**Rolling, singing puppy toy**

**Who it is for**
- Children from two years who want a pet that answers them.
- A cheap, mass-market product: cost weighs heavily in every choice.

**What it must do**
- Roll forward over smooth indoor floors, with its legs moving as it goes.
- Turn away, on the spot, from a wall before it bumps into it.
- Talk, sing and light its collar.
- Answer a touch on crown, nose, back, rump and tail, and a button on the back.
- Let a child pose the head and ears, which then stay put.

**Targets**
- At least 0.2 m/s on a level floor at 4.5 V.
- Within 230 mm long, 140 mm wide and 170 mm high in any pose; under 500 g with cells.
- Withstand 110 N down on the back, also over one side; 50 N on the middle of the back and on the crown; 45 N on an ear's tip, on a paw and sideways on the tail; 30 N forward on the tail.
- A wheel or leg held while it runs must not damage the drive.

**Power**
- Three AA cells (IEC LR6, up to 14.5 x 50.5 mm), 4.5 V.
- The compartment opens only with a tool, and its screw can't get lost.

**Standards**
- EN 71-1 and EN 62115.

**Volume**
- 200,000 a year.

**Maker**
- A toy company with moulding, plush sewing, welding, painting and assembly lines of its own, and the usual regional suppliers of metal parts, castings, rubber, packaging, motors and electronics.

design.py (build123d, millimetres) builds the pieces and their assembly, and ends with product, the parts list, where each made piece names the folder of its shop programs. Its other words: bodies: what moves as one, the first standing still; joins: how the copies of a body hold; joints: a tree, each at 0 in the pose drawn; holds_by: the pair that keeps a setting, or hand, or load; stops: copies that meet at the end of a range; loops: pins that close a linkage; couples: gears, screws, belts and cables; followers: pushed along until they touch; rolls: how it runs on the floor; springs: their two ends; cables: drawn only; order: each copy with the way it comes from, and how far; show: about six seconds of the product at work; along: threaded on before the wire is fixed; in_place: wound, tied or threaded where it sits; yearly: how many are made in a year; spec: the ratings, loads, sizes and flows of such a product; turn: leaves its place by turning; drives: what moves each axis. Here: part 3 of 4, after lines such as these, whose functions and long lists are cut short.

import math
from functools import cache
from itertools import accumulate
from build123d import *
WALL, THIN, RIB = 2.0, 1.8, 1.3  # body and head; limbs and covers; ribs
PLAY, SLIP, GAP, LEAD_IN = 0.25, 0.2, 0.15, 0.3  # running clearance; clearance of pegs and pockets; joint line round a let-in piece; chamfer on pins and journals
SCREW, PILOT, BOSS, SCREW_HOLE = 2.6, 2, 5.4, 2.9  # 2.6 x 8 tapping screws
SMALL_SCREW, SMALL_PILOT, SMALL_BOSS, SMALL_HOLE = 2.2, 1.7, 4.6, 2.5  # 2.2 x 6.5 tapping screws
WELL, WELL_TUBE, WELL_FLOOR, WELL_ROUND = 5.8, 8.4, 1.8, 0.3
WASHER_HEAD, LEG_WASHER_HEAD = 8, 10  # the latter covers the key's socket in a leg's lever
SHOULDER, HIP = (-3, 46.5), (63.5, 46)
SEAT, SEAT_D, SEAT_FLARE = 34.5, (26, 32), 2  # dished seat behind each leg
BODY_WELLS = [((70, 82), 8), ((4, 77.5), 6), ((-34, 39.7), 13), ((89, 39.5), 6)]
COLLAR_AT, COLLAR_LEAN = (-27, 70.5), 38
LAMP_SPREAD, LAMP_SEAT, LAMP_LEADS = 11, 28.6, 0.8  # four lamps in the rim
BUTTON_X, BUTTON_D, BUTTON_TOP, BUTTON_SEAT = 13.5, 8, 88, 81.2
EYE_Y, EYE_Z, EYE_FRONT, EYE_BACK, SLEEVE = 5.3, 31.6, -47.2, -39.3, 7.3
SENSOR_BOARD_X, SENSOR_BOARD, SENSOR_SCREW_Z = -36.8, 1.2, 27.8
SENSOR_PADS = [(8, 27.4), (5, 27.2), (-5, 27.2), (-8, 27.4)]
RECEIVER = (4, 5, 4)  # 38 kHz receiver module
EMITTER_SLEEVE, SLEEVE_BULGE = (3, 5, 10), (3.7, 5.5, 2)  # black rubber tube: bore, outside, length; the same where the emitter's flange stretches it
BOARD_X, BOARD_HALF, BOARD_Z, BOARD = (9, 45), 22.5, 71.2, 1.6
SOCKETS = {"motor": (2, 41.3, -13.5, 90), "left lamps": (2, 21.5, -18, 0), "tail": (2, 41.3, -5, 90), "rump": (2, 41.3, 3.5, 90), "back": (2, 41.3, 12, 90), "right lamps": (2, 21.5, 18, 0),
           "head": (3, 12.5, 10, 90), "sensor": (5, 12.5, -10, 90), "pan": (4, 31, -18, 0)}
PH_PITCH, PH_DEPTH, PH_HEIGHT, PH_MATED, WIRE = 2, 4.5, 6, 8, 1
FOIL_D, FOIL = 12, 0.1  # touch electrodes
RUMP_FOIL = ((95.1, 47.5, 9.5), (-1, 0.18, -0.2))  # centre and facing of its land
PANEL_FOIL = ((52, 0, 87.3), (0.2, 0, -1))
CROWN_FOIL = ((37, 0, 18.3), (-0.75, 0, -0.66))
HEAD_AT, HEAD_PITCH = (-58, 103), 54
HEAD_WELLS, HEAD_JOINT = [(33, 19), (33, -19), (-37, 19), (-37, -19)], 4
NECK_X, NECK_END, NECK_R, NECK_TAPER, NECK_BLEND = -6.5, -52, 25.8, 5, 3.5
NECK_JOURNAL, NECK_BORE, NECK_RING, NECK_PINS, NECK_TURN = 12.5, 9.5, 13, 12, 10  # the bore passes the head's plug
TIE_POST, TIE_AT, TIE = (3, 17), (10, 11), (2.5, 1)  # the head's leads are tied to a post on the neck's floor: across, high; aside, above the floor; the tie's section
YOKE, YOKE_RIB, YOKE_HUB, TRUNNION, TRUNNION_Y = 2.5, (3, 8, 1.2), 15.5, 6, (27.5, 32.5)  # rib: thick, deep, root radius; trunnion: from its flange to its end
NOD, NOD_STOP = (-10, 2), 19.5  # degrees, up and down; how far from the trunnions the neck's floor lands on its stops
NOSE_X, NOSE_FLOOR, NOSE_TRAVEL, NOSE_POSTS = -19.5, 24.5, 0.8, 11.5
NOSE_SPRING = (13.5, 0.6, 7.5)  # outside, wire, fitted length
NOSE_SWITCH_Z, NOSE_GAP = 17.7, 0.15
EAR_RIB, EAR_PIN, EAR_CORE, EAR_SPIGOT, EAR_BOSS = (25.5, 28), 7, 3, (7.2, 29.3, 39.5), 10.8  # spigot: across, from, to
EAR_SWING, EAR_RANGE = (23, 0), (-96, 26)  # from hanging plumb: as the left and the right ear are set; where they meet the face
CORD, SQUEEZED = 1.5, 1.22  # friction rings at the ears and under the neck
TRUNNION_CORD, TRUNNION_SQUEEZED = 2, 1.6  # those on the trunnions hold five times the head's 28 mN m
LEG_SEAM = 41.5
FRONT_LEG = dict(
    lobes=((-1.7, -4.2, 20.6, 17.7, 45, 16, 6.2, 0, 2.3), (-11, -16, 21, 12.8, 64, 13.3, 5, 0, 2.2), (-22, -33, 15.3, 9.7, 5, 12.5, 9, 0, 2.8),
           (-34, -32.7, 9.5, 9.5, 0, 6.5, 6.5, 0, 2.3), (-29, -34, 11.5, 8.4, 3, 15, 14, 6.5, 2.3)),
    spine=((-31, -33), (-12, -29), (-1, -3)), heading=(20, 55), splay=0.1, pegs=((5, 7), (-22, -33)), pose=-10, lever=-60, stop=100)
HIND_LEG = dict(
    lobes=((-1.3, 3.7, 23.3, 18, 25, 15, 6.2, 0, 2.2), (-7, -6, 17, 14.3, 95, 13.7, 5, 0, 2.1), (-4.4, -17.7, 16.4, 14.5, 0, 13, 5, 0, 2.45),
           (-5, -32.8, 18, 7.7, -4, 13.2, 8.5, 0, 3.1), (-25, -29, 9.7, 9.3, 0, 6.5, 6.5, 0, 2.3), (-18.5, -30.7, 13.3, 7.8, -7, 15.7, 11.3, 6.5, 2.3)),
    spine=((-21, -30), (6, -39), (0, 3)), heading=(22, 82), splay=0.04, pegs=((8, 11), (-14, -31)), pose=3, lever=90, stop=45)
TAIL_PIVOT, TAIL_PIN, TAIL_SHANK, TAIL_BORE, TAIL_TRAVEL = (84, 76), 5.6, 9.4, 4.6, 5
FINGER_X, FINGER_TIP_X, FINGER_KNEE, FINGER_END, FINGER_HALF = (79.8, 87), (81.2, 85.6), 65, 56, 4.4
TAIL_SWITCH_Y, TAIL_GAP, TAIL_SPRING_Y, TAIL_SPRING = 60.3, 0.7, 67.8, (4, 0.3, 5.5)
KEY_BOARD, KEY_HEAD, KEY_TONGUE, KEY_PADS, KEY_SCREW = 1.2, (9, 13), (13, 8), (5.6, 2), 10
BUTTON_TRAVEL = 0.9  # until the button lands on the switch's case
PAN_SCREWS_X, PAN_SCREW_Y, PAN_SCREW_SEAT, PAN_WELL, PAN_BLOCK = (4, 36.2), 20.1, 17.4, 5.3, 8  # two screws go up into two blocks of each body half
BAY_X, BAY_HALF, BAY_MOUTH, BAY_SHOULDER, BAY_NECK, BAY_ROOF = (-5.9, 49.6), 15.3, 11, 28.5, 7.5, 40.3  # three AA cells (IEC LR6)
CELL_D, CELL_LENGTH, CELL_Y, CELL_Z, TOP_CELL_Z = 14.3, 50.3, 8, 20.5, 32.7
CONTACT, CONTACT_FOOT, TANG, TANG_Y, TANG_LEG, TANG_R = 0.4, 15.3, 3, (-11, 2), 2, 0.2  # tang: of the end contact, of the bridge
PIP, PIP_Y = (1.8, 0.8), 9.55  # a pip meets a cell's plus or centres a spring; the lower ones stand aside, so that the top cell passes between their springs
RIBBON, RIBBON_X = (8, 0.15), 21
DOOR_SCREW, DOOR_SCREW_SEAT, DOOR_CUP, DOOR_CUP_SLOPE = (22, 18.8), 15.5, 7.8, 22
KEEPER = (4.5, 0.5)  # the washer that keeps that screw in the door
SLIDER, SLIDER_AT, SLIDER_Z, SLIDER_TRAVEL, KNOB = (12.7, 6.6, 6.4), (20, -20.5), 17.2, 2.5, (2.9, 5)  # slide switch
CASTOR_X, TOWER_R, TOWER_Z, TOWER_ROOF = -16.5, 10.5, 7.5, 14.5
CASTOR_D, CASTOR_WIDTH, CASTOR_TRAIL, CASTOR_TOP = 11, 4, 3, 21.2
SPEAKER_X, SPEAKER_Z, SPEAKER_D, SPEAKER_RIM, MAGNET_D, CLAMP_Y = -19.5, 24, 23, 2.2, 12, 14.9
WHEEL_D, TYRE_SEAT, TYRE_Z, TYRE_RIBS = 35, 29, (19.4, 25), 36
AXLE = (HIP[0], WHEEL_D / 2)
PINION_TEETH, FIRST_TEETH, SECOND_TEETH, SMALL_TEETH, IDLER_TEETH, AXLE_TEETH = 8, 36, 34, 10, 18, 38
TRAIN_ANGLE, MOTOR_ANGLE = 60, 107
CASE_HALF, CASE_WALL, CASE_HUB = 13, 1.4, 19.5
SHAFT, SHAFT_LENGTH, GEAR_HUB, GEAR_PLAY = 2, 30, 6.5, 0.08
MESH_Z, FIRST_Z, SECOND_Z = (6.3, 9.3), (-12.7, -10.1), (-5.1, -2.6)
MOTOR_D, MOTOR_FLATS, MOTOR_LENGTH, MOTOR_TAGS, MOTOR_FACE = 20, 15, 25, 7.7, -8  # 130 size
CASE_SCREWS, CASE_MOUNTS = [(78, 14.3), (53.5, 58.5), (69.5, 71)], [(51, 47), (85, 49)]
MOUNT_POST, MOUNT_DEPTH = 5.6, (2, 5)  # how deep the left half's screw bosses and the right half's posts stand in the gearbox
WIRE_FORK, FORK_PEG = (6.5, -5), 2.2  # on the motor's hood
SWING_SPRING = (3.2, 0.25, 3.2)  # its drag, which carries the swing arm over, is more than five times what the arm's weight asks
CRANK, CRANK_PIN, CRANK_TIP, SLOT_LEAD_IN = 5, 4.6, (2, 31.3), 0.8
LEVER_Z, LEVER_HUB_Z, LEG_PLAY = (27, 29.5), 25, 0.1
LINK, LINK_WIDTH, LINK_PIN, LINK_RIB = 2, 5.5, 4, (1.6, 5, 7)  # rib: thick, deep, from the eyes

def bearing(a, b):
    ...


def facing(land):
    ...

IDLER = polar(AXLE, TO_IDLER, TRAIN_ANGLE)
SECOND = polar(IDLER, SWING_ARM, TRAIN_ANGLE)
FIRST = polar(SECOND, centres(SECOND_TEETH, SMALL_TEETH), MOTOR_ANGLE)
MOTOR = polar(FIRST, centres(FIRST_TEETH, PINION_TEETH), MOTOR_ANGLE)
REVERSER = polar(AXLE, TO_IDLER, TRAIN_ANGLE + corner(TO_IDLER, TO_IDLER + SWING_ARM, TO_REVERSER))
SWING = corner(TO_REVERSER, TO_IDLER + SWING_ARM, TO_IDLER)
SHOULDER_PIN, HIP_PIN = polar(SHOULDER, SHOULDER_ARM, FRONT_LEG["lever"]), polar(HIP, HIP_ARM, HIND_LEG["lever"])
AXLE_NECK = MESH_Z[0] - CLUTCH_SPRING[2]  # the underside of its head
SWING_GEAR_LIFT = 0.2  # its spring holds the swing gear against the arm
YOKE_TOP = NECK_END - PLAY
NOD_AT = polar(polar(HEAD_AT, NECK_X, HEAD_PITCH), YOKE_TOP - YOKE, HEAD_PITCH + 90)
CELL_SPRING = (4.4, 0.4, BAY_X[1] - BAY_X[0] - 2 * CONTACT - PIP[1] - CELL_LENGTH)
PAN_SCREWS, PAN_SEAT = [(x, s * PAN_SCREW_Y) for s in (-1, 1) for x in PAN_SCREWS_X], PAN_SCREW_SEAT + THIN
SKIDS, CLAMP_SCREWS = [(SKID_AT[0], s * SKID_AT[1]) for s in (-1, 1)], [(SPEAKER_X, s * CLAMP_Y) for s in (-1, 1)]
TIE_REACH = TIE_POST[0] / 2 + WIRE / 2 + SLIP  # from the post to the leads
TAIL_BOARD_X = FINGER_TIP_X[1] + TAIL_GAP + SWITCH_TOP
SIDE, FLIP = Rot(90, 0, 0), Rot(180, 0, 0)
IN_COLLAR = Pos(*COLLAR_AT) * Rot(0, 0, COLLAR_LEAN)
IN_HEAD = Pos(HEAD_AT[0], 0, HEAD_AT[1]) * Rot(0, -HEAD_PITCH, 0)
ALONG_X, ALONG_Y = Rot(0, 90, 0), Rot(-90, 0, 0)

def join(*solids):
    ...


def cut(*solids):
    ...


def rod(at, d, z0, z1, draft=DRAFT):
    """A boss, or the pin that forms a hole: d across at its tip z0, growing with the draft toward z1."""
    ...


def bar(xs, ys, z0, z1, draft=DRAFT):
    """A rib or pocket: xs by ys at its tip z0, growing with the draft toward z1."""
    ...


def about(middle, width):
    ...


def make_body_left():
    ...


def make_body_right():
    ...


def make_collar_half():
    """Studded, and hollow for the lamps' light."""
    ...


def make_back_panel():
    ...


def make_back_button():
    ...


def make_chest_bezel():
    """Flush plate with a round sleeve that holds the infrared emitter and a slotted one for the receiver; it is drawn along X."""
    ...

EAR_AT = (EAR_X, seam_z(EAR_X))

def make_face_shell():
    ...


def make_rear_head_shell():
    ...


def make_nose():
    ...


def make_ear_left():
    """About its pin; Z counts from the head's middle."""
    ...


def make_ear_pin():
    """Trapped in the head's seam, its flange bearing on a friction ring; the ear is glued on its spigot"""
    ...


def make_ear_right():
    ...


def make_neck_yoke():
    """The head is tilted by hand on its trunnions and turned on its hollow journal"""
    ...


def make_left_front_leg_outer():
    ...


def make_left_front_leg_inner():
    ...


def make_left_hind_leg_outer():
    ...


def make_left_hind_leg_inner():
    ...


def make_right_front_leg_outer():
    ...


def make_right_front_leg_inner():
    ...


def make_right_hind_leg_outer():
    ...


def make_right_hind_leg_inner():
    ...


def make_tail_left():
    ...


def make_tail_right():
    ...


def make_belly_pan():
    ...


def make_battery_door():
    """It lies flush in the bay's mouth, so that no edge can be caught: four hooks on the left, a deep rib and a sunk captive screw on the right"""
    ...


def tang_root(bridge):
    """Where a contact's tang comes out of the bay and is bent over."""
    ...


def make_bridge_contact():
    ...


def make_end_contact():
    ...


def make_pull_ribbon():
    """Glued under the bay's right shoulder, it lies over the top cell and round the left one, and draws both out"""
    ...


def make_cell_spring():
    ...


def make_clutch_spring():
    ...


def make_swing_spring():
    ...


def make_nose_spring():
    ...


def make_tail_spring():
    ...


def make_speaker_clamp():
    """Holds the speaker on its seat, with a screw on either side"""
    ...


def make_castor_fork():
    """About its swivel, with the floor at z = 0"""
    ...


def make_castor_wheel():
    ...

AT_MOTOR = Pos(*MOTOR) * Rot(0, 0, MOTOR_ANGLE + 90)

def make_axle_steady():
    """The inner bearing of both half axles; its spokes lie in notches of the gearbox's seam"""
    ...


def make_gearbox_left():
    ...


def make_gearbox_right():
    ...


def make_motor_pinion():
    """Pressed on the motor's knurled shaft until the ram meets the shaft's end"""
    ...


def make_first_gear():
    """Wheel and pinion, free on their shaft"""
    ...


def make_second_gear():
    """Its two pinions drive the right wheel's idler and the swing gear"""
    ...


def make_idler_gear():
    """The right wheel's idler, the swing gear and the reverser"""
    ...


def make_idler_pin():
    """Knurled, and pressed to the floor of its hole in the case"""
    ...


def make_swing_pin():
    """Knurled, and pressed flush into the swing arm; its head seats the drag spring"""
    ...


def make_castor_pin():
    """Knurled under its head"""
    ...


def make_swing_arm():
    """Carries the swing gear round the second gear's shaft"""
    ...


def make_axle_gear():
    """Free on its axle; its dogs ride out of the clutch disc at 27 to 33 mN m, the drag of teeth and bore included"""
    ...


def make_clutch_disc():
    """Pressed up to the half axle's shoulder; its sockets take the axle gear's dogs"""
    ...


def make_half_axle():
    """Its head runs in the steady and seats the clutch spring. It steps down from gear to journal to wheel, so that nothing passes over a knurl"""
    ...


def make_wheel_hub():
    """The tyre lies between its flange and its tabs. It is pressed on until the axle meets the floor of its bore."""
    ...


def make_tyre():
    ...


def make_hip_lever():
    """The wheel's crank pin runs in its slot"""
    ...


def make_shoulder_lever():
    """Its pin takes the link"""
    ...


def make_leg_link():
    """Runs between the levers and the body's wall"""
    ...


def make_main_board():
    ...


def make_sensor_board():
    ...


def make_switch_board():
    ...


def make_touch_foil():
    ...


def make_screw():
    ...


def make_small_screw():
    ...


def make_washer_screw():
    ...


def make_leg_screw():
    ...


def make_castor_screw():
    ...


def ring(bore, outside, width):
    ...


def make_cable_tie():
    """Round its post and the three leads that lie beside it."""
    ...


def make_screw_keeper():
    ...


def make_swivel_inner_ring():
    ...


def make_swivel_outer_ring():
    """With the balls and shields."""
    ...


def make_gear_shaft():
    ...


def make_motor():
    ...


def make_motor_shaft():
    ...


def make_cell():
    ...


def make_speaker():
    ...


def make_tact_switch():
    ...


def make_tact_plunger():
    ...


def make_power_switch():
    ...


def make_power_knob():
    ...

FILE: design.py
def lamp(d, height, leads):
    with BuildPart() as led:
        add(rod((0, 0), d, 1, height, 0))
        fillet(led.edges().sort_by(Axis.Z)[-1], d / 2 - 0.1)
        join(rod((0, 0), d + 0.8, 0, 1, 0), bar(about(0, 3), about(0, 0.5), -leads, 0, 0))
    return led.part


def make_collar_lamp():
    return lamp(3, 5.2, LAMP_LEADS)


def make_infrared_emitter():
    return lamp(3, 5.2, LAMP_LEADS)


def make_emitter_sleeve():
    """It shuts the emitter in from the board to the bezel's opening, so that only an echo reaches the receiver."""
    with BuildPart() as sleeve:
        add(ring(*SLEEVE_BULGE))
        join(ring(*EMITTER_SLEEVE))
        cut(rod((0, 0), SLEEVE_BULGE[0], 0, LAMP_LEADS + 1, 0))
    return sleeve.part


def make_infrared_receiver():
    wide, long, high = RECEIVER
    with BuildPart() as module:
        add(rod((0, 0), wide - 0.4, 0, high, 0))
        fillet(module.edges().sort_by(Axis.Z)[-1], wide / 2 - 0.3)
        join(bar(about(0, wide), about(0, long), 0, high / 2, 0), *[bar(about(0, 7), about(y, 0.5), 0, 0.3, 0) for y in (-1.27, 1.27)])
    return module.part


def plug_nose(ways):
    """With the rib that keys it."""
    return [bar(about(0, PH_PITCH * ways + 0.8), about(0, PH_DEPTH - 1.1), 1.5, PH_HEIGHT, 0), bar(about(0, 1.2), (0, PH_DEPTH / 2), 1.5, PH_HEIGHT, 0)]


def socket(ways):
    with BuildPart() as housing:
        add(bar(about(0, PH_PITCH * ways + 1.9), about(0, PH_DEPTH), 0, PH_HEIGHT, 0))
        cut(*plug_nose(ways))
    return housing.part


def plug(ways):
    with BuildPart() as housing:
        add(bar(about(0, PH_PITCH * ways + 1.8), about(0, PH_DEPTH), PH_HEIGHT, PH_MATED, 0))
        join(*plug_nose(ways))
    return housing.part


def make_socket_2_way():
    return socket(2)


def make_socket_3_way():
    return socket(3)


def make_socket_4_way():
    return socket(4)


def make_socket_5_way():
    return socket(5)


def make_plug_2_way():
    return plug(2)


def make_plug_3_way():
    return plug(3)


def make_plug_4_way():
    return plug(4)


def make_plug_5_way():
    return plug(5)


def o_ring(bore, cord=CORD):
    return Solid.make_torus((bore + cord) / 2, cord / 2)


def make_ear_ring():
    return o_ring(EAR_PIN)


def make_neck_ring():
    return o_ring(NECK_RING)


def make_trunnion_ring():
    return o_ring(TRUNNION, TRUNNION_CORD)


# ================================================================ assembly
def side(at, turn=0, z=0, right=False):
    """The place of a piece built in side view; on the right it is turned over."""
    return SIDE * Pos(*at) * Rot(0, 0, turn) * (FLIP if right else Pos()) * Pos(0, 0, z)


def meshing(a, turn, count, b, other):
    """The turn of a gear at b that meshes with one at a."""
    way = bearing(a, b)
    return way + 180 + 180 / other - (turn - way) * count / other


FIRST_TURN = meshing(MOTOR, 0, PINION_TEETH, FIRST, FIRST_TEETH)
SECOND_TURN = meshing(FIRST, FIRST_TURN, SMALL_TEETH, SECOND, SECOND_TEETH)
IDLER_TURN = meshing(SECOND, SECOND_TURN, SMALL_TEETH, IDLER, IDLER_TEETH)
AXLE_TURN = meshing(IDLER, IDLER_TURN, IDLER_TEETH, AXLE, AXLE_TEETH)
REVERSER_TURN = meshing(AXLE, AXLE_TURN, AXLE_TEETH, REVERSER, IDLER_TEETH)
SIDES = (False, True)
IN_EARS = [IN_HEAD * SIDE * Pos(*EAR_AT) * Rot(0, 0, swing - HEAD_PITCH) for swing in EAR_SWING]
ON_EAR_PINS = [IN_EARS[0], IN_EARS[1] * FLIP]
IN_YOKE = IN_HEAD * Pos(NECK_X, 0, YOKE_TOP - YOKE)
AT_TIE = IN_HEAD * Pos(NECK_X, TIE_AT[0], NECK_END + WALL + TIE_AT[1])
ON_FRONT_WALL = Pos(BAY_X[0], 0, 0) * Plane.YZ.location
TO_REAR_WALL = Pos(sum(BAY_X), 0, 0) * Rot(0, 0, 180)
ON_SENSOR_BOARD = Pos(SENSOR_BOARD_X, 0, 0) * Plane.YZ.location
AT_EMITTER = ON_SENSOR_BOARD * Pos(EYE_Y, EYE_Z) * FLIP
# The cells lie in series: the left one with its plus at the front, the top one the other way, the right one as the left.
CELLS = [end * ON_FRONT_WALL * Pos(y, z, CONTACT) for end, y, z in ((TO_REAR_WALL, CELL_Y, CELL_Z), (Pos(), 0, TOP_CELL_Z), (TO_REAR_WALL, -CELL_Y, CELL_Z))]
AT_LAMPS = [side(COLLAR_AT, COLLAR_LEAN, LAMP_SEAT - 1, right) * Pos(x, 0) * Rot(0, 0, 90) for right in SIDES for x in (-LAMP_SPREAD, LAMP_SPREAD)]
AT_SOCKET = {name: Pos(x, y, BOARD_Z) * Rot(0, 0, turn) * FLIP for name, (_, x, y, turn) in SOCKETS.items()}
CONNECTORS = {ways: [AT_SOCKET[name] for name in SOCKETS if SOCKETS[name][0] == ways] for ways in (2, 3, 4, 5)}
SWITCH_BOARDS = [IN_HEAD * Pos(NOSE_X, 0, NOSE_SWITCH_Z - KEY_BOARD), Pos(TAIL_BOARD_X + KEY_BOARD, 0, TAIL_SWITCH_Y) * Rot(0, -90, 180)]
SWITCHES = [Pos(BUTTON_X, 0, BOARD_Z + BOARD), *[board * Pos(0, 0, KEY_BOARD) for board in SWITCH_BOARDS]]

if __name__ == "__main__":
    screw, small_screw, washer_screw = make_screw(), make_small_screw(), make_washer_screw()
    copies = lambda piece, places: [place * piece for place in places]
    both = lambda piece, at, turn=0, z=0: [side(at, turn, z, right) * piece for right in SIDES]
    assembly = Compound(children=[
        SIDE * make_body_left(),  # Body left-1
        SIDE * make_body_right(),  # Body right-1
        *copies(screw, [side(at, 0, WELL_FLOOR - meet, True) for at, meet in BODY_WELLS]),  # Body screw
        *both(make_collar_half(), COLLAR_AT, COLLAR_LEAN),  # Collar half
        *copies(make_collar_lamp(), AT_LAMPS),  # Collar lamp
        Pos() * make_back_panel(),  # Back panel-1
        Pos(BUTTON_X, 0, BUTTON_SEAT) * make_back_button(),  # Back button-1
        Pos() * make_chest_bezel(),  # Chest bezel-1
        ON_SENSOR_BOARD * make_sensor_board(),  # Sensor board-1
        ON_SENSOR_BOARD * Pos(0, SENSOR_SCREW_Z, SENSOR_BOARD) * small_screw,  # Sensor screw-1
        AT_EMITTER * Pos(0, 0, LAMP_LEADS) * make_infrared_emitter(),  # Infrared emitter-1
        AT_EMITTER * make_emitter_sleeve(),  # Emitter sleeve-1
        ON_SENSOR_BOARD * Pos(-EYE_Y, EYE_Z) * FLIP * make_infrared_receiver(),  # Infrared receiver-1
        Pos(0, 0, BOARD_Z) * make_main_board(),  # Main board-1
        *copies(make_socket_2_way(), CONNECTORS[2]),  # Socket 2-way
        *copies(make_socket_3_way(), CONNECTORS[3]),  # Socket 3-way
        *copies(make_socket_4_way(), CONNECTORS[4]),  # Socket 4-way
        *copies(make_socket_5_way(), CONNECTORS[5]),  # Socket 5-way
        *copies(make_plug_2_way(), CONNECTORS[2]),  # Plug 2-way
        *copies(make_plug_3_way(), CONNECTORS[3]),  # Plug 3-way
        *copies(make_plug_4_way(), CONNECTORS[4]),  # Plug 4-way
        *copies(make_plug_5_way(), CONNECTORS[5]),  # Plug 5-way
        *copies(make_switch_board(), SWITCH_BOARDS),  # Switch board
        SWITCH_BOARDS[0] * Pos(KEY_SCREW, 0) * FLIP * small_screw,  # Switch screw-1
        *copies(make_tact_switch(), SWITCHES),  # Tact switch
        *copies(make_tact_plunger(), SWITCHES),  # Tact plunger
        *copies(make_touch_foil(), [facing(PANEL_FOIL).location, SIDE * facing(RUMP_FOIL).location, IN_HEAD * facing(CROWN_FOIL).location]),  # Touch foil
        IN_HEAD * make_face_shell(),  # Face shell-1
        IN_HEAD * make_rear_head_shell(),  # Rear head shell-1
        *copies(screw, [IN_HEAD * Pos(*at, HEAD_JOINT - WELL_FLOOR) * FLIP for at in HEAD_WELLS]),  # Head screw
        IN_HEAD * Pos(NOSE_X, 0, NOSE_FLOOR + NOSE_TRAVEL) * make_nose(),  # Nose-1
        IN_HEAD * Pos(NOSE_X, 0, NOSE_FLOOR) * make_nose_spring(),  # Nose spring-1
        *copies(washer_screw, [IN_HEAD * Pos(NOSE_X, y, NOSE_FLOOR - THIN) * FLIP for y in (-NOSE_POSTS, NOSE_POSTS)]),  # Nose screw
        IN_EARS[0] * make_ear_left(),  # Ear left-1
        IN_EARS[1] * make_ear_right(),  # Ear right-1
        *copies(make_ear_pin(), ON_EAR_PINS),  # Ear pin
        *copies(make_ear_ring(), [place * Pos(0, 0, EAR_RIB[0] - SQUEEZED / 2) for place in ON_EAR_PINS]),  # Ear ring
        AT_TIE * make_cable_tie(),  # Cable tie-1
        IN_YOKE * make_neck_yoke(),  # Neck yoke-1
        IN_HEAD * Pos(NECK_X, 0, NECK_END - SQUEEZED / 2) * make_neck_ring(),  # Neck ring-1
        *both(make_trunnion_ring(), NOD_AT, 0, TRUNNION_Y[0] + PLAY + 0.5 + TRUNNION_CORD / 2),  # Trunnion ring
        *copies(washer_screw, [IN_HEAD * Pos(NECK_X + x, 0, NECK_END + WALL) for x in (-NECK_PINS, NECK_PINS)]),  # Neck screw
        side(SHOULDER, FRONT_LEG["pose"], LEG_SEAM) * make_left_front_leg_outer(),  # Left front leg outer-1
        side(SHOULDER, FRONT_LEG["pose"], LEG_SEAM) * make_left_front_leg_inner(),  # Left front leg inner-1
        side(SHOULDER, FRONT_LEG["pose"], -LEG_SEAM) * make_right_front_leg_outer(),  # Right front leg outer-1
        side(SHOULDER, FRONT_LEG["pose"], -LEG_SEAM) * make_right_front_leg_inner(),  # Right front leg inner-1
        side(HIP, HIND_LEG["pose"], LEG_SEAM) * make_left_hind_leg_outer(),  # Left hind leg outer-1
        side(HIP, HIND_LEG["pose"], LEG_SEAM) * make_left_hind_leg_inner(),  # Left hind leg inner-1
        side(HIP, HIND_LEG["pose"], -LEG_SEAM) * make_right_hind_leg_outer(),  # Right hind leg outer-1
        side(HIP, HIND_LEG["pose"], -LEG_SEAM) * make_right_hind_leg_inner(),  # Right hind leg inner-1
        *both(make_shoulder_lever(), SHOULDER, FRONT_LEG["lever"]),  # Shoulder lever
        *both(make_hip_lever(), HIP, HIND_LEG["lever"]),  # Hip lever
        *both(make_leg_link(), SHOULDER_PIN, bearing(SHOULDER_PIN, HIP_PIN)),  # Leg link
        *copies(make_leg_screw(), [side(at, 0, -LEVER_HUB_Z, not right) for at in (SHOULDER, HIP) for right in SIDES]),  # Leg screw
        SIDE * make_tail_left(),  # Tail left-1
        SIDE * make_tail_right(),  # Tail right-1
        Pos(FINGER_X[1], 0, TAIL_SPRING_Y) * ALONG_X * make_tail_spring(),  # Tail spring-1
        Pos() * make_belly_pan(),  # Belly pan-1
        *copies(screw, [Pos(*at, PAN_SCREW_SEAT) * FLIP for at in PAN_SCREWS]),  # Pan screw
        Pos() * make_battery_door(),  # Battery door-1
        Pos(*DOOR_SCREW, DOOR_SCREW_SEAT) * FLIP * screw,  # Door screw-1
        Pos(*DOOR_SCREW, DOOR_SCREW_SEAT + THIN + SLIP / 2) * make_screw_keeper(),  # Screw keeper-1
        *copies(make_bridge_contact(), [ON_FRONT_WALL, TO_REAR_WALL * ON_FRONT_WALL]),  # Bridge contact
        *copies(make_end_contact(), [ON_FRONT_WALL, TO_REAR_WALL * ON_FRONT_WALL]),  # End contact
        *copies(make_cell_spring(), [place * Pos(s * (PIP_Y - CELL_Y), 0) for place, s in zip(CELLS, (1, 0, -1))]),  # Cell spring
        *copies(make_cell(), [place * Pos(0, 0, CELL_SPRING[2]) for place in CELLS]),  # Cell
        Pos(RIBBON_X, 0, 0) * make_pull_ribbon(),  # Pull ribbon-1
        Pos(*SLIDER_AT, SLIDER_Z) * make_power_switch(),  # Power switch-1
        Pos(*SLIDER_AT, SLIDER_Z) * Pos(SLIDER_TRAVEL / 2, 0) * make_power_knob(),  # Power knob-1
        Pos(SPEAKER_X, 0, SPEAKER_Z) * make_speaker(),  # Speaker-1
        Pos(SPEAKER_X, 0, SPEAKER_Z + SPEAKER_RIM) * make_speaker_clamp(),  # Speaker clamp-1
        *copies(small_screw, [Pos(*at, SPEAKER_Z + SPEAKER_RIM + THIN) for at in CLAMP_SCREWS]),  # Speaker screw
        Pos(CASTOR_X, 0, 0) * make_castor_fork(),  # Castor fork-1
        Pos(CASTOR_X, 0, TOWER_ROOF) * make_swivel_inner_ring(),  # Swivel inner ring-1
        Pos(CASTOR_X, 0, TOWER_ROOF) * make_swivel_outer_ring(),  # Swivel outer ring-1
        Pos(CASTOR_X, 0, CASTOR_TOP + PLAY) * make_castor_screw(),  # Castor screw-1
        side((CASTOR_X + CASTOR_TRAIL, CASTOR_D / 2)) * make_castor_wheel(),  # Castor wheel-1
        side((CASTOR_X + CASTOR_TRAIL, CASTOR_D / 2)) * make_castor_pin(),  # Castor pin-1
        SIDE * make_gearbox_left(),  # Gearbox left-1
        SIDE * make_gearbox_right(),  # Gearbox right-1
        *copies(small_screw, [side(at, 0, 2, True) for at in CASE_SCREWS]),  # Gearbox screw
        *copies(screw, [side(at, 0, MOUNT_DEPTH[0] + WELL_FLOOR - CASE_HALF - CASE_WALL, True) for at in CASE_MOUNTS]),  # Mount screw
        side(MOTOR, MOTOR_ANGLE + 90, -MOTOR_FACE, True) * make_motor(),  # Motor-1
        side(MOTOR, 0, -MOTOR_FACE, True) * make_motor_shaft(),  # Motor shaft-1
        side(MOTOR) * make_motor_pinion(),  # Motor pinion-1
        *copies(make_gear_shaft(), [side(at, 0, -SHAFT_LENGTH / 2) for at in (FIRST, SECOND)]),  # Gear shaft
        side(FIRST, FIRST_TURN) * make_first_gear(),  # First gear-1
        side(SECOND, SECOND_TURN) * make_second_gear(),  # Second gear-1
        side(SECOND, TRAIN_ANGLE + 180) * make_swing_arm(),  # Swing arm-1
        *copies(make_idler_gear(), [side(IDLER, IDLER_TURN, SWING_GEAR_LIFT), side(IDLER, IDLER_TURN, 0, True), side(REVERSER, REVERSER_TURN)]),  # Idler gear
        *copies(make_idler_pin(), [side(REVERSER), side(IDLER, 0, 0, True)]),  # Idler pin
        side(IDLER) * make_swing_pin(),  # Swing pin-1
        side(IDLER, 0, MESH_Z[0] + SWING_GEAR_LIFT - SWING_SPRING[2]) * make_swing_spring(),  # Swing spring-1
        side(AXLE) * make_axle_steady(),  # Axle steady-1
        *both(make_half_axle(), AXLE),  # Half axle
        *both(make_clutch_spring(), AXLE, 0, AXLE_NECK),  # Clutch spring
        *both(make_axle_gear(), AXLE, AXLE_TURN),  # Axle gear
        *both(make_clutch_disc(), AXLE, AXLE_TURN),  # Clutch disc
        *copies(make_wheel_hub(), [side(AXLE, 90), side(AXLE, -90, 0, True)]),  # Wheel hub
        *both(make_tyre(), AXLE),  # Tyre
    ])

# ================================================================ product
WHITE, PINK, DEEP_PINK, GEAR_WHITE = "#f4f4f2 plastic", "#f08ca4 plastic", "#d01c4c plastic", "#ece6d6 plastic"
ACROSS, UP, TO_LEFT, TO_RIGHT = [0, -1, 0], [0, 0, 1], [0, -1, 0], [0, 1, 0]
LEGS = [f"{hand} {end} leg" for hand in ("Left", "Right") for end in ("front", "hind")]


def made(material, finish, *names, **words):
    return {name: {"folder": name.lower().replace(" ", "_"), "material": material, "finish": finish, **words} for name in names}


def bought(what, *names, **words):
    return {name: {"bought": what, **words} for name in names}


def washer_head(d, length, *names, head=WASHER_HEAD):
    thread = {"male": True, "d": d, "pitch": round(-0.45 * d, 2), "from": [0, 0, 0], "to": [0, 0, -length]}
    return bought(f"washer-head tapping screw {d} x {length}, {head} mm head", *names, finish="zinc steel", material="steel", threads=[thread])


def several(name, count, first=1):
    return [f"{name}-{k}" for k in range(first, first + count)]


def point(place, x=0, y=0, z=0):
    return [round(v, 3) for v in (place * Pos(x, y, z)).position]


def way(place, x=0, y=0, z=0):
    return [round(v, 5) for v in (place * Pos(x, y, z)).position - place.position]


def pivot(name, on, at, y=0, **words):
    """A hinge across the dog, named as the body that it moves."""
    return {"name": name, "type": "hinge", "on": on, "moves": name, "at": [at[0], y, at[1]], "axis": ACROSS, **words}


def mesh(follows, drive, follower, driver, follower_teeth, driver_teeth):
    return {"follows": follows, "drive": drive, "ratio": -driver_teeth / follower_teeth, "between": [follower, driver]}


def put(*names, way_in, travel):
    return {"put": list(names), "from": way_in, "travel": travel}


def group(name, *steps):
    return {"group": name, "steps": list(steps)}


def first(*names):
    return {"put": list(names)}


FORWARD, BACKWARD, DOWN = [-1, 0, 0], [1, 0, 0], [0, 0, -1]
FACE_WAY, NECK_WAY = way(IN_HEAD, z=1), way(IN_HEAD, z=-1)
HANDS = [("left", 1, TO_LEFT, TO_RIGHT), ("right", 2, TO_RIGHT, TO_LEFT)]  # side, number of its copies, outward, inward
CRANK_PINS = {"left": (AXLE[0], AXLE[1] + CRANK), "right": (AXLE[0], AXLE[1] - CRANK)}


def lead(finish, *stations):
    """A wire through stations (point, or point and direction, and its body where that isn't the dog's own), running smoothly between them."""
    points = [Vector(*s[0]) for s in stations]
    through = []
    for k, (at, heading, body) in enumerate(stations):
        along = Vector(*heading) if heading else (points[k] - points[k - 1]).normalized() + (points[k + 1] - points[k]).normalized()
        through.append([body, [round(v, 2) for v in at], [round(v, 3) for v in along.normalized()]])
    return {"d": WIRE, "finish": finish + " plastic", "through": through}


def station(at, heading=None, body="body"):
    return at, heading, body


def from_plug(name, pin, finish, route, end, heading, body="body"):
    """A lead from a pin of one of the main board's plugs, along a route that it shares side by side with the plug's other leads."""
    along = pin - (SOCKETS[name][0] + 1) / 2
    drop = [station(point(AT_SOCKET[name], along * PH_PITCH, 0, PH_MATED), DOWN)]
    return lead(finish, *drop, *[station(list(Vector(*at) + Vector(*aside) * along * (WIRE + 0.1)), *rest) for at, aside, *rest in route], station(end, heading, body))


def lamp_lead(hand, rear, upper):
    return point(AT_LAMPS[2 * (hand == "right") + rear], (1.2 if upper else -1.2) * (1 if hand == "left" else -1), 0, -LAMP_LEADS)


def lamp_wires(hand, s):
    """Two lamps in parallel, so that they still light on tired cells. The right lead has a service loop: it is plugged in while the right half lies beside the left."""
    upward, forward = way(SIDE * IN_COLLAR, y=1), way(SIDE * IN_COLLAR, x=-1)
    in_collar = lambda x, level, y: point(SIDE * IN_COLLAR, x, level, -s * y)
    loop = [((x, y, z), TO_RIGHT) for x, y, z in ((29, 17, 55), (39, 16, 47), (33, 15, 36), (14, 15, 35), (6, 16, 45), (9, 19, 56))]
    route = (loop if hand == "right" else [((15, 20.5 * s, 58), UP)]) + [((2, 24.5 * s, 68), UP)]
    return [from_plug(f"{hand} lamps", 1, "red", route, lamp_lead(hand, True, False), upward),
            from_plug(f"{hand} lamps", 2, "black", route + [(in_collar(14.5, -4, 25.5), (0, 0, 0))], lamp_lead(hand, True, True), way(SIDE * IN_COLLAR, -1, 1)),
            *[lead(finish, station(lamp_lead(hand, True, upper), forward), station(in_collar(0, 1.2 if upper else -1.2, 29.3)), station(lamp_lead(hand, False, upper), forward))
              for finish, upper in (("red", False), ("black", True))]]


THROUGH_NECK = [((5, 7, 55), TO_RIGHT), (point(IN_YOKE, z=-YOKE_RIB[1] - 2.5), way(IN_HEAD, x=1)), (point(IN_YOKE, z=1), way(IN_HEAD, x=1), FACE_WAY, "neck"),
                (point(AT_TIE, y=-TIE_REACH, z=-TIE[0] / 2), way(IN_HEAD, x=1), FACE_WAY, "head"), (point(AT_TIE, y=-TIE_REACH, z=TIE[0]), way(IN_HEAD, x=1), FACE_WAY, "head")]
TO_NOSE = THROUGH_NECK + [(point(IN_HEAD, NOSE_X + KEY_PADS[0], 0.5, 4), TO_RIGHT, FACE_WAY, "head")]
TO_SPEAKER = [((26, -13, 52), TO_LEFT), ((5, -5, 46), TO_LEFT), ((-20, 0, 39), TO_LEFT)]
TO_SENSOR = [((4, -13, 51), TO_RIGHT), ((-8, -12, 42), TO_RIGHT), ((-18, -7, 34.5), TO_LEFT)]
# Over the gearbox, between its top lug and a screw's boss, and down behind it: well inside the levers
TO_RUMP = [((47, -2, 59), TO_RIGHT), ((52, -3, 66), TO_RIGHT), ((61, -4, 73.5), TO_RIGHT), ((69.5, -5, 75.7), TO_RIGHT, BACKWARD), ((74.2, -6, 70.5), TO_RIGHT), ((76.1, -7, 66.3), TO_RIGHT),
           ((80.5, -8.5, 60.5), TO_RIGHT)]
TO_MOTOR = [((47, -18, 57.5), UP), ((53, -20.3, 57), UP)]
IN_FORK = (point(SIDE * AT_MOTOR, *WIRE_FORK, MOTOR_FACE + MOTOR_LENGTH + 3), (0, 0, 0), way(SIDE * AT_MOTOR, x=-1))
SWITCH_IN, SWITCH_OUT = [[SLIDER_AT[0] + x, SLIDER_AT[1], SLIDER_Z + SLIDER[2]] for x in (-4.7, 0)]
PLUS_TANG, MINUS_TANG = [point(wall * ON_FRONT_WALL, tang_root(False)[0], tang_root(False)[1] + TANG_R + CONTACT, CONTACT + TANG_R + TANG_LEG / 2) for wall in (Pos(), TO_REAR_WALL)]
MOTOR_NAME = "130 size DC motor 4.5 V 1.6 W, 5800 rpm at 1 mN m, 9000 rpm free, 2.8 mN m and 0.75 A stalled, with short knurled shaft and 100 nF capacitor"


def connectors(part):
    return [put(*several(f"{part} {ways}-way", len(places)), way_in=DOWN, travel=8) for ways, places in CONNECTORS.items()]


def leg_group(name, outward):
    return group(name, first(f"{name} inner-1"), put(f"{name} outer-1", way_in=outward, travel=20))


def side_group(hand, k, outward, inward):
    """A body half with its lamps and collar half, its two legs, their levers and the link."""
    legs = [f"{hand.title()} {end} leg" for end in ("front", "hind")]
    return [*[leg_group(leg, outward) for leg in legs],
            group(f"{hand} side", first(f"Body {hand}-1"), put(*several("Collar lamp", 2, 2 * k - 1), way_in=inward, travel=60), put(f"Collar half-{k}", way_in=outward, travel=50),
                  *[put(f"@{leg}", way_in=outward, travel=30) for leg in legs], put(f"Leg link-{k}", way_in=inward, travel=60),
                  put(f"Shoulder lever-{k}", f"Hip lever-{k}", way_in=inward, travel=60), put(f"Leg screw-{k}", f"Leg screw-{k + 2}", way_in=inward, travel=60))]


def axle_steps(k, inward):
    """Into a gearbox half: the fixed idler, then the half axle with its clutch."""
    return [put(f"Idler gear-{4 - k}", way_in=inward, travel=25), put(f"Idler pin-{k}", way_in=inward, travel=25), put(f"@axle {k}", way_in=inward, travel=45)]


product = {
    "name": "Rolling, singing puppy toy",
    "yearly": 200000,
    "pieces": {
        **made("ABS", WHITE, "Body left", "Body right", "Back panel", "Chest bezel", "Face shell", "Rear head shell", "Belly pan", "Battery door", "Gearbox left", "Gearbox right",
               "Speaker clamp", "Neck yoke", "Castor fork", "Wheel hub", "Leg link", *[f"{leg} outer" for leg in LEGS]),
        **made("ABS", WHITE, *[f"{leg} inner" for leg in LEGS], set=True),
        **made("ABS", PINK, "Ear left", "Ear right", "Ear pin", "Nose"),
        **made("ABS", DEEP_PINK, "Tail right", "Back button"),
        **made("ABS", DEEP_PINK, "Tail left", set=True),

        **made("PC", "#b4102c plastic", "Collar half"),
        **made("TPE", PINK, "Tyre"),
        **made("acetal (POM)", "#2a2a2a plastic", "Castor wheel"),
        **made("acetal (POM)", GEAR_WHITE, "First gear", "Idler gear", "Clutch disc", "Axle steady", "Hip lever", "Shoulder lever"),
        **made("PA6", GEAR_WHITE, "Motor pinion", "Second gear", "Axle gear", "Swing arm"),
        **made("cold-heading steel C10C", "steel", "Half axle", "Idler pin", "Swing pin", "Castor pin"),
        **made("stainless steel 304", "steel", "Clutch spring", "Swing spring", "Nose spring", "Tail spring"),
        **made("spring steel", "nickel", "Cell spring"),
        **made("steel DC01", "nickel", "Bridge contact", "End contact", set=True),
        **made("copper", "copper", "Touch foil"),
        **made("FR4", "green", "Main board", "Sensor board", "Switch board"),
        **bought("TAPPING 2.6x8", "Body screw", "Head screw", "Door screw", "Pan screw", "Mount screw"),
        **bought("TAPPING 2.2x6.5", "Gearbox screw", "Speaker screw", "Sensor screw", "Switch screw"),
        **washer_head(SCREW, 8, "Leg screw", head=LEG_WASHER_HEAD),
        **washer_head(SCREW, 8, "Neck screw", "Nose screw"),
        **washer_head(SMALL_SCREW, 6.5, "Castor screw"),
        **bought("nylon retaining washer for a 2.6 screw, 4.5 x 0.5", "Screw keeper", finish="white plastic", material="PA6",
                 threads=[{"male": False, "d": SCREW, "pitch": -1.17, "from": [0, 0, 0], "to": [0, 0, KEEPER[1]]}]),
        **bought("BEARING 685", "Swivel inner ring", "Swivel outer ring"),
        **bought("ISO2338 2x30", "Gear shaft"),
        **bought("ORING 7x1.5", "Ear ring"),
        **bought("ORING 6x2", "Trunnion ring"),
        **bought("ORING 13x1.5", "Neck ring"),
        **bought("CELL AA", "Cell", grams=23),  # alkaline
        **bought(MOTOR_NAME, "Motor", finish="steel", material="steel", grams=16),
        **bought(MOTOR_NAME, "Motor shaft", finish="steel", material="steel"),
        **bought("cable tie 2.5 x 100, cut short", "Cable tie", finish="white plastic", material="PA6", flexible=True),
        **bought("polyester ribbon 8 x 0.15", "Pull ribbon", finish="red plastic", material="fabric", flexible=True),
        **bought("speaker 23 mm 16 ohm 0.5 W", "Speaker", finish="steel", material="steel", grams=4),
        **bought("soft tact switch 6 x 6 x 6, 12 V 50 mA, closes at 0.4 mm of its 1 mm travel", "Tact switch", "Tact plunger", finish="black plastic", material="PA6"),
        **bought("slide switch 12.7 x 6.6, 24 V 3 A", "Power switch", "Power knob", finish="black plastic", material="PA6"),
        **{f"{part} {ways}-way": {"bought": f"JST PH 2.0 connector, {ways}-way, 2 A", "finish": "white plastic", "material": "PA6"} for part in ("Socket", "Plug") for ways in CONNECTORS},
        **bought("red LED 3 mm, 10 mA, 0.02 W", "Collar lamp", finish="red plastic", material="epoxy", grams=0.1),
        **bought("infrared LED 3 mm 940 nm, 20 mA, 0.02 W", "Infrared emitter", finish="#20202c plastic", material="epoxy", grams=0.1),
        **bought("black EPDM tube 3 x 5, cut to 10", "Emitter sleeve", finish="black rubber", material="rubber EPDM"),
        **bought("infrared receiver module IRM-H638T, 38 kHz, 2.7 to 5.5 V, 0.5 mA", "Infrared receiver", finish="black plastic", material="epoxy", grams=0.1),
    },
    "bodies": {
        "body": ["Body left-1"],
        "neck": ["Neck yoke-1", "Neck ring-1", *several("Trunnion ring", 2), *several("Neck screw", 2)],
        "head": ["Rear head shell-1", "Face shell-1", *several("Head screw", 4), "Touch foil-3", "Cable tie-1", "Switch board-1", "Switch screw-1", "Tact switch-2", "Nose spring-1"],
        "nose": ["Nose-1", *several("Nose screw", 2)],
        "tail": ["Tail left-1", "Tail right-1"],
        "back button": ["Tact plunger-1", "Back button-1"],
        "nose switch": ["Tact plunger-2"],
        "tail switch": ["Tact plunger-3"],
        "power switch": ["Power knob-1"],
        "castor": ["Castor fork-1", "Swivel inner ring-1", "Castor screw-1", "Castor pin-1"],
        "front wheel": ["Castor wheel-1"],
        "motor": ["Motor shaft-1", "Motor pinion-1"],
        "first gear": ["First gear-1"],
        "second gear": ["Second gear-1"],
        "swing arm": ["Swing arm-1", "Swing pin-1", "Swing spring-1"],
        "swing gear": ["Idler gear-1"],
        "idler": ["Idler gear-2"],
        "reverser": ["Idler gear-3"],
        **{name: members for hand, k, _, _ in HANDS for name, members in {
            f"{hand} wheel": [f"{piece}-{k}" for piece in ("Half axle", "Clutch spring", "Axle gear", "Clutch disc", "Wheel hub", "Tyre")],
            f"{hand} hip": [f"{hand.title()} hind leg inner-1", f"{hand.title()} hind leg outer-1", f"Hip lever-{k}", f"Leg screw-{k + 2}"],
            f"{hand} shoulder": [f"{hand.title()} front leg inner-1", f"{hand.title()} front leg outer-1", f"Shoulder lever-{k}", f"Leg screw-{k}"],
            f"{hand} link": [f"Leg link-{k}"],
            f"{hand} ear": [f"Ear {hand}-1", f"Ear ring-{k}", f"Ear pin-{k}"]}.items()},
    },
    "joins": [
        *[[f"{leg} outer-1", f"{leg} inner-1", "weld"] for leg in LEGS], ["Tail left-1", "Tail right-1", "weld"],
        # Each collar half is glued to its own body half only, so that the body still opens.
        *[[copy, f"Body {hand}-1", "glue"] for hand, k, _, _ in HANDS for copy in (f"Collar half-{k}", *several("Collar lamp", 2, 2 * k - 1))],
        ["Touch foil-1", "Back panel-1", "glue"], ["Touch foil-2", "Body left-1", "glue"], ["Touch foil-3", "Face shell-1", "glue"],
        ["Infrared emitter-1", "Sensor board-1", "solder"], ["Infrared receiver-1", "Sensor board-1", "solder"], ["Tact switch-1", "Main board-1", "solder"],
        ["Tact switch-2", "Switch board-1", "solder"], ["Tact switch-3", "Switch board-2", "solder"],
        ["Emitter sleeve-1", "Infrared emitter-1", "press"],  # stretched over its flange
        ["Cable tie-1", "Rear head shell-1", "tie"],
        ["Back button-1", "Tact plunger-1", "rests"],  # loose on the plunger, and kept in by its flange
        ["Ear left-1", "Ear pin-1", "glue"], ["Ear right-1", "Ear pin-2", "glue"], ["Power switch-1", "Belly pan-1", "glue"], ["Pull ribbon-1", "Belly pan-1", "glue"],
        # The contacts stand in grooves; their tangs are bent over the bay's roof, not upset
        *[[contact_, "Belly pan-1", "stake"] for contact_ in several("Bridge contact", 2) + several("End contact", 2)],
        *[[socket_, "Main board-1", "solder"] for ways, places in CONNECTORS.items() for socket_ in several(f"Socket {ways}-way", len(places))],
        ["Cell spring-1", "Bridge contact-2", "solder"], ["Cell spring-2", "Bridge contact-1", "solder"], ["Cell spring-3", "End contact-2", "solder"],
        ["Castor pin-1", "Castor fork-1", "press"], ["Motor pinion-1", "Motor shaft-1", "press"],
        ["Swing pin-1", "Swing arm-1", "press"], ["Idler pin-1", "Gearbox left-1", "press"], ["Idler pin-2", "Gearbox right-1", "press"],
        *[[f"{piece}-{k}", f"Half axle-{k}", "press"] for k in (1, 2) for piece in ("Clutch disc", "Wheel hub")],
        *[[f"Tyre-{k}", f"Wheel hub-{k}", "press"] for k in (1, 2)],  # stretched over the hub's tabs on to its ribs
    ],
    "joints": [
        pivot("right wheel", "body", AXLE, TYRE_Z[0]), pivot("left wheel", "body", AXLE, -TYRE_Z[0]),
        pivot("motor", "body", MOTOR), pivot("first gear", "body", FIRST), pivot("second gear", "body", SECOND),
        pivot("idler", "body", IDLER, MESH_Z[1]), pivot("reverser", "body", REVERSER, -MESH_Z[1]),
        # Driven backward, the swing spring's drag carries the arm over to the reverser, and the wheels turn opposite ways;
        pivot("swing arm", "body", SECOND, -MESH_Z[1], range=[-round(SWING, 1), 0], holds_by="load"), pivot("swing gear", "swing arm", IDLER, -MESH_Z[1]),
        *[joint for hand, _, outward, _ in HANDS for joint in (
            pivot(f"{hand} hip", "body", HIP, outward[1] * SEAT), pivot(f"{hand} shoulder", "body", SHOULDER, outward[1] * SEAT), pivot(f"{hand} link", f"{hand} hip", HIP_PIN, outward[1] * LEVER_Z[1]))],
        pivot("neck", "body", NOD_AT, range=list(NOD), holds_by=["Trunnion ring-1", "Body left-1"]),
        {"name": "head", "type": "hinge", "on": "neck", "moves": "head", "at": point(IN_YOKE), "axis": FACE_WAY, "range": [-NECK_TURN, NECK_TURN], "holds_by": ["Neck ring-1", "Rear head shell-1"]},
        *[{"name": f"{hand} ear", "type": "hinge", "on": "head", "moves": f"{hand} ear", "at": point(ON_EAR_PINS[k - 1], z=EAR_RIB[1]), "axis": ACROSS,
           "range": [end - EAR_SWING[k - 1] for end in EAR_RANGE], "holds_by": [f"Ear ring-{k}", "Face shell-1"]} for hand, k, _, _ in HANDS],
        {"name": "nose", "type": "slide", "on": "head", "moves": "nose", "at": point(IN_HEAD, NOSE_X, 0, NOSE_FLOOR), "axis": NECK_WAY, "range": [0, NOSE_TRAVEL]},
        {"name": "nose switch", "type": "slide", "on": "head", "moves": "nose switch", "at": point(SWITCHES[1]), "axis": NECK_WAY, "range": [0, 1]},
        pivot("tail", "body", TAIL_PIVOT, range=[0, TAIL_TRAVEL]),
        {"name": "tail switch", "type": "slide", "on": "body", "moves": "tail switch", "at": point(SWITCHES[2]), "axis": BACKWARD, "range": [0, 1]},
        {"name": "back button", "type": "slide", "on": "body", "moves": "back button", "at": point(SWITCHES[0]), "axis": DOWN, "range": [0, BUTTON_TRAVEL]},
        {"name": "power switch", "type": "slide", "on": "body", "moves": "power switch", "at": [*SLIDER_AT, SLIDER_Z], "axis": FORWARD, "range": [0, SLIDER_TRAVEL]},
        {"name": "castor", "type": "hinge", "on": "body", "moves": "castor", "at": [CASTOR_X, 0, TOWER_ROOF], "axis": UP},
        pivot("front wheel", "castor", (CASTOR_X + CASTOR_TRAIL, CASTOR_D / 2)),
    ],
    "stops": [*[{"joint": "neck", "at": end, "between": ["Rear head shell-1", "Body left-1"]} for end in NOD],
              *[{"joint": "swing arm", "at": end, "between": ["Swing arm-1", "Gearbox left-1"]} for end in (-round(SWING, 1), 0)],
              {"joint": "back button", "at": BUTTON_TRAVEL, "between": ["Back button-1", "Tact switch-1"]},
              {"joint": "tail", "at": 0, "between": ["Tail left-1", "Body left-1"]}, {"joint": "tail", "at": TAIL_TRAVEL, "between": ["Tail left-1", "Body left-1"]},
              {"joint": "nose", "at": 0, "between": ["Nose screw-1", "Face shell-1"]}, {"joint": "nose", "at": NOSE_TRAVEL, "between": ["Nose-1", "Face shell-1"]}],
    "loops": [
        *[loop for hand, _, outward, _ in HANDS for loop in (
            {"type": "slot", "between": [f"{hand} hip", f"{hand} wheel"], "at": [CRANK_PINS[hand][0], outward[1] * sum(LEVER_Z) / 2, CRANK_PINS[hand][1]], "axis": ACROSS, "along": UP},
            {"between": [f"{hand} link", f"{hand} shoulder"], "at": [SHOULDER_PIN[0], outward[1] * (LEVER_Z[1] + LINK / 2), SHOULDER_PIN[1]], "axis": ACROSS})],
    ],
    # The train as it runs forward; running backward, the swing gear drives the left axle gear through the reverser
    "couples": [
        mesh("idler", "right wheel", "Idler gear-2", "Axle gear-2", IDLER_TEETH, AXLE_TEETH),
        mesh("second gear", "idler", "Second gear-1", "Idler gear-2", SMALL_TEETH, IDLER_TEETH),
        mesh("first gear", "second gear", "First gear-1", "Second gear-1", SMALL_TEETH, SECOND_TEETH),
        mesh("motor", "first gear", "Motor pinion-1", "First gear-1", PINION_TEETH, FIRST_TEETH),
        mesh("swing gear", "second gear", "Idler gear-1", "Second gear-1", IDLER_TEETH, SMALL_TEETH),
        mesh("left wheel", "swing gear", "Axle gear-1", "Idler gear-1", AXLE_TEETH, IDLER_TEETH),
        mesh("reverser", "left wheel", "Idler gear-3", "Axle gear-1", IDLER_TEETH, AXLE_TEETH),
    ],
    "followers": [{"joint": "nose switch", "between": ["Tact plunger-2", "Nose-1"], "toward": -1}, {"joint": "tail switch", "between": ["Tact plunger-3", "Tail left-1"], "toward": -1}],
    "springs": [{"copy": "Nose spring-1", "from": ["head", point(IN_HEAD, NOSE_X, 0, NOSE_FLOOR)], "to": ["nose", point(IN_HEAD, NOSE_X, 0, NOSE_FLOOR + NOSE_SPRING[2])]},
                {"copy": "Tail spring-1", "from": ["tail", [FINGER_X[1], 0, TAIL_SPRING_Y]], "to": ["body", [FINGER_X[1] + TAIL_SPRING[2], 0, TAIL_SPRING_Y]]}],
    # One rail: 4.5 V from three AA cells, 0.4 A running, 1.1 A at most with the motor stalled (0.75 A), speaker and lamps on. The 3 A slide switch lies in its plus lead and cuts everything;
    # a 0.75 A resettable fuse and the polarity guard Q7 follow on the main board. Speaker: transistor Q1 and R10, "pan" plug.
    # Motor: MOSFET bridge Q3 to Q6 (4 A), "motor" plug. The controller reads its current on the shunt R11 and switches it off after 1 s over 0.35 A, which a stall or two slipping clutches draw;
    # it brakes before it reverses, and spins at half duty, 4 rad/s, which the tyres hold.
    # Collar lamps: two in parallel a side, 10 mA each, transistor Q2, "lamps" plugs. Infrared: the controller sends bursts of 38 kHz and reads the receiver module, "sensor" plug, 5-way with its last way empty.
    # Nose switch and crown electrode: "head" plug, which passes the neck's bore; a tie grips its leads inside the neck. Tail switch, rump and back electrodes: a plug each.
    # Each lead is crimped to its plug and soldered to its part on the bench, a foil's before the foil is stuck in; a dab of hot melt holds it there, which is not drawn
    "cables": [
        lead("red", station(PLUS_TANG, UP), station((2, -14, 36)), station((13, -19.5, 32)), station(SWITCH_IN, DOWN)),
        from_plug("pan", 1, "red", [((25, -19.5, 47), UP), ((20.5, -20.5, 33), UP)], SWITCH_OUT, DOWN),
        from_plug("pan", 2, "black", [((33, -9, 52), UP), ((42, 8, 46), UP), ((46.5, 11.3, 38), UP)], MINUS_TANG, DOWN),
        *[from_plug("pan", pin, "white", TO_SPEAKER, [SPEAKER_X - SPEAKER_D / 2 + 1.2, y, SPEAKER_Z + SPEAKER_RIM], DOWN) for pin, y in ((3, 1), (4, -1))],
        from_plug("motor", 1, "red", TO_MOTOR, point(SIDE * AT_MOTOR, MOTOR_TAGS, 0, MOTOR_FACE + MOTOR_LENGTH), TO_RIGHT),
        from_plug("motor", 2, "blue", TO_MOTOR + [IN_FORK, ((70, -21.5, 60.5), UP)], point(SIDE * AT_MOTOR, -MOTOR_TAGS, 0, MOTOR_FACE + MOTOR_LENGTH), TO_RIGHT),
        *[from_plug("sensor", pin, finish, TO_SENSOR + [((-29, pad[0], 30.5), (0, 0, 0))], point(ON_SENSOR_BOARD, *pad, SENSOR_BOARD), FORWARD)
          for pin, (finish, pad) in enumerate(zip(("red", "orange", "yellow", "black"), SENSOR_PADS), 1)],
        *[from_plug("head", pin, "green", TO_NOSE, point(SWITCH_BOARDS[0], KEY_PADS[0], y), FACE_WAY, "head") for pin, y in ((1, -KEY_PADS[1]), (2, KEY_PADS[1]))],
        from_plug("head", 3, "yellow", THROUGH_NECK + [(point(IN_HEAD, 14, 0, -4), TO_RIGHT, None, "head")], point(IN_HEAD * facing(CROWN_FOIL).location, z=FOIL), way(IN_HEAD * facing(CROWN_FOIL).location, z=-1), "head"),
        from_plug("rump", 1, "yellow", [(at, (0, 3, 0), *rest) for at, _, *rest in TO_RUMP] + [((87.5, -11, 56), TO_RIGHT), ((91.5, -10.5, 50.5), TO_RIGHT)],
                  point(SIDE * facing(RUMP_FOIL).location, z=FOIL), way(SIDE * facing(RUMP_FOIL).location, z=-1)),
        *[from_plug("tail", pin, "green", TO_RUMP + [((85, -7, 55.3), (-1, 1, 0))], point(SWITCH_BOARDS[1], KEY_PADS[0], y, KEY_BOARD), BACKWARD) for pin, y in ((1, KEY_PADS[1]), (2, -KEY_PADS[1]))],
        from_plug("back", 1, "yellow", [((45, 9, 58), TO_RIGHT), ((49.5, 6, 62), TO_RIGHT), ((51, 3, 72), TO_RIGHT)], point(facing(PANEL_FOIL).location, z=FOIL), way(facing(PANEL_FOIL).location, z=-1)),
        *lamp_wires("left", -1), *lamp_wires("right", 1),
    ],
    "drives": [{"joint": "right wheel", "by": ["Motor-1", "Motor shaft-1"], "rated": 0.04, "peak": 0.055, "speed": 600}],
    "rolls": {"along": FORWARD, "wheels": [["right wheel", "Tyre-2"], ["left wheel", "Tyre-1"], ["front wheel", "Castor wheel-1"]], "driven_by": "right wheel"},
    "order": [
        *[step for hand, k, outward, inward in HANDS for step in (
            group(f"axle {k}", first(f"Half axle-{k}"), *[put(f"{piece}-{k}", way_in=outward, travel=30) for piece in ("Clutch spring", "Axle gear", "Clutch disc")]),
            group(f"wheel {k}", first(f"Wheel hub-{k}"), put(f"Tyre-{k}", way_in=inward, travel=12)))],
        group("swing", first("Swing arm-1"), *[put(name, way_in=TO_RIGHT, travel=15) for name in ("Idler gear-1", "Swing spring-1", "Swing pin-1")]),
        group("motor", first("Motor-1", "Motor shaft-1"), put("Motor pinion-1", way_in=TO_RIGHT, travel=10)),
        group("gearbox lid", first("Gearbox right-1"), *axle_steps(2, TO_LEFT)),
        group("gearbox", first("Gearbox left-1"), *axle_steps(1, TO_RIGHT), put(*several("Gear shaft", 2), way_in=TO_RIGHT, travel=45),
              *[put(name, way_in=TO_RIGHT, travel=45) for name in ("Axle steady-1", "@swing", "Second gear-1", "@motor", "First gear-1", "@gearbox lid")],
              put(*several("Gearbox screw", 3), way_in=TO_RIGHT, travel=40),
              # Both wheels are pressed on in one stroke, so that the axles' heads bear on each other; the jig sets one crank pin up and one down
              *[put(f"@wheel {k}", way_in=outward, travel=15) for _, k, outward, _ in HANDS]),
        group("castor", first("Castor fork-1"), put("Castor wheel-1", way_in=DOWN, travel=15), put("Castor pin-1", way_in=TO_RIGHT, travel=15)),
        *[group(name, first(plate_), put(spring_, way_in=inward, travel=10)) for name, plate_, spring_, inward in (
            ("rear bridge", "Bridge contact-2", "Cell spring-1", FORWARD), ("front bridge", "Bridge contact-1", "Cell spring-2", BACKWARD), ("minus", "End contact-2", "Cell spring-3", FORWARD))],
        group("pan", first("Belly pan-1"), *[put(name, way_in=DOWN, travel=40) for name in ("@rear bridge", "@front bridge", "@minus", "End contact-1", "Pull ribbon-1")],
              put("Power switch-1", "Power knob-1", way_in=UP, travel=40), put("Swivel inner ring-1", "Swivel outer ring-1", way_in=DOWN, travel=20), put("@castor", way_in=DOWN, travel=25),
              *[put(*names, way_in=UP, travel=40) for names in (["Castor screw-1"], ["Speaker-1"], ["Speaker clamp-1"], several("Speaker screw", 2))]),
        group("sensor", first("Sensor board-1"), put("Infrared emitter-1", "Infrared receiver-1", way_in=FORWARD, travel=15), put("Emitter sleeve-1", way_in=FORWARD, travel=15)),
        group("bezel", first("Chest bezel-1"), put("@sensor", way_in=BACKWARD, travel=20), put("Sensor screw-1", way_in=BACKWARD, travel=15)),
        group("panel", first("Back panel-1"), put("Touch foil-1", way_in=DOWN, travel=15)),
        group("board", first("Main board-1"), put("Tact switch-1", "Tact plunger-1", way_in=UP, travel=10), put("Back button-1", way_in=UP, travel=10),
              *connectors("Socket")),
        *[group(f"{name} key", first(f"Switch board-{k}"), put(f"Tact switch-{k + 1}", f"Tact plunger-{k + 1}", way_in=way(SWITCH_BOARDS[k - 1], z=1), travel=10)) for k, name in ((1, "nose"), (2, "tail"))],
        group("tail", first("Tail left-1"), put("Tail right-1", way_in=TO_RIGHT, travel=15)),
        *[group(f"{hand} ear", first(f"Ear pin-{k}"), put(f"Ear ring-{k}", way_in=outward, travel=15)) for hand, k, outward, _ in HANDS],
        group("face", first("Face shell-1"), put("Touch foil-3", way_in=NECK_WAY, travel=40), put("@nose key", way_in=NECK_WAY, travel=40), put("Switch screw-1", way_in=NECK_WAY, travel=40),
              put("Nose spring-1", way_in=FACE_WAY, travel=20), put("Nose-1", way_in=FACE_WAY, travel=20), put(*several("Nose screw", 2), way_in=NECK_WAY, travel=40)),
        group("yoke", first("Neck yoke-1"), put("Neck ring-1", way_in=FACE_WAY, travel=10), *[put(f"Trunnion ring-{k}", way_in=outward, travel=10) for _, k, outward, _ in HANDS]),
        group("head", first("Rear head shell-1"), put("@yoke", way_in=NECK_WAY, travel=15), put(*several("Neck screw", 2), way_in=FACE_WAY, travel=70), {**first("Cable tie-1"), "in_place": "tied"},
              put("@left ear", "@right ear", way_in=FACE_WAY, travel=80), put("@face", way_in=FACE_WAY, travel=80), put(*several("Head screw", 4), way_in=NECK_WAY, travel=45)),
        *[step for hand in HANDS for step in side_group(*hand)],
        first("@left side"), put("Touch foil-2", way_in=TO_RIGHT, travel=30),
        # The left half lies in a nest that holds its legs at mid-swing, and the head upright. Gearbox and pan are screwed to it and every lead is plugged in before the right half goes on
        put("@gearbox", way_in=TO_RIGHT, travel=70), put(*several("Mount screw", 2), way_in=TO_RIGHT, travel=45), put("@pan", way_in=DOWN, travel=45), put(*several("Pan screw", 2), way_in=DOWN, travel=25),
        *[put(name, way_in=TO_RIGHT, travel=70) for name in ("@bezel", "@board")],
        # The panel's left front lug passes over the main board's capacitor, comes down beside it and slides home
        {**first("@panel"), "path": [[0, 5, 0], [0, 0, 3], [0, 65, 0]]},
        *[put(name, way_in=TO_RIGHT, travel=70) for name in ("@tail key", "@tail", "Tail spring-1")], put("@head", way_in=TO_RIGHT, travel=90), *connectors("Plug"),
        put("@right side", way_in=TO_RIGHT, travel=90), put(*several("Body screw", 4), way_in=TO_RIGHT, travel=70), put(*several("Pan screw", 2, 3), way_in=DOWN, travel=25),
        put("Ear left-1", way_in=TO_LEFT, travel=20), put("Ear right-1", way_in=TO_RIGHT, travel=20),
        *[put(f"Cell-{k}", way_in=DOWN, travel=45) for k in (2, 1, 3)],
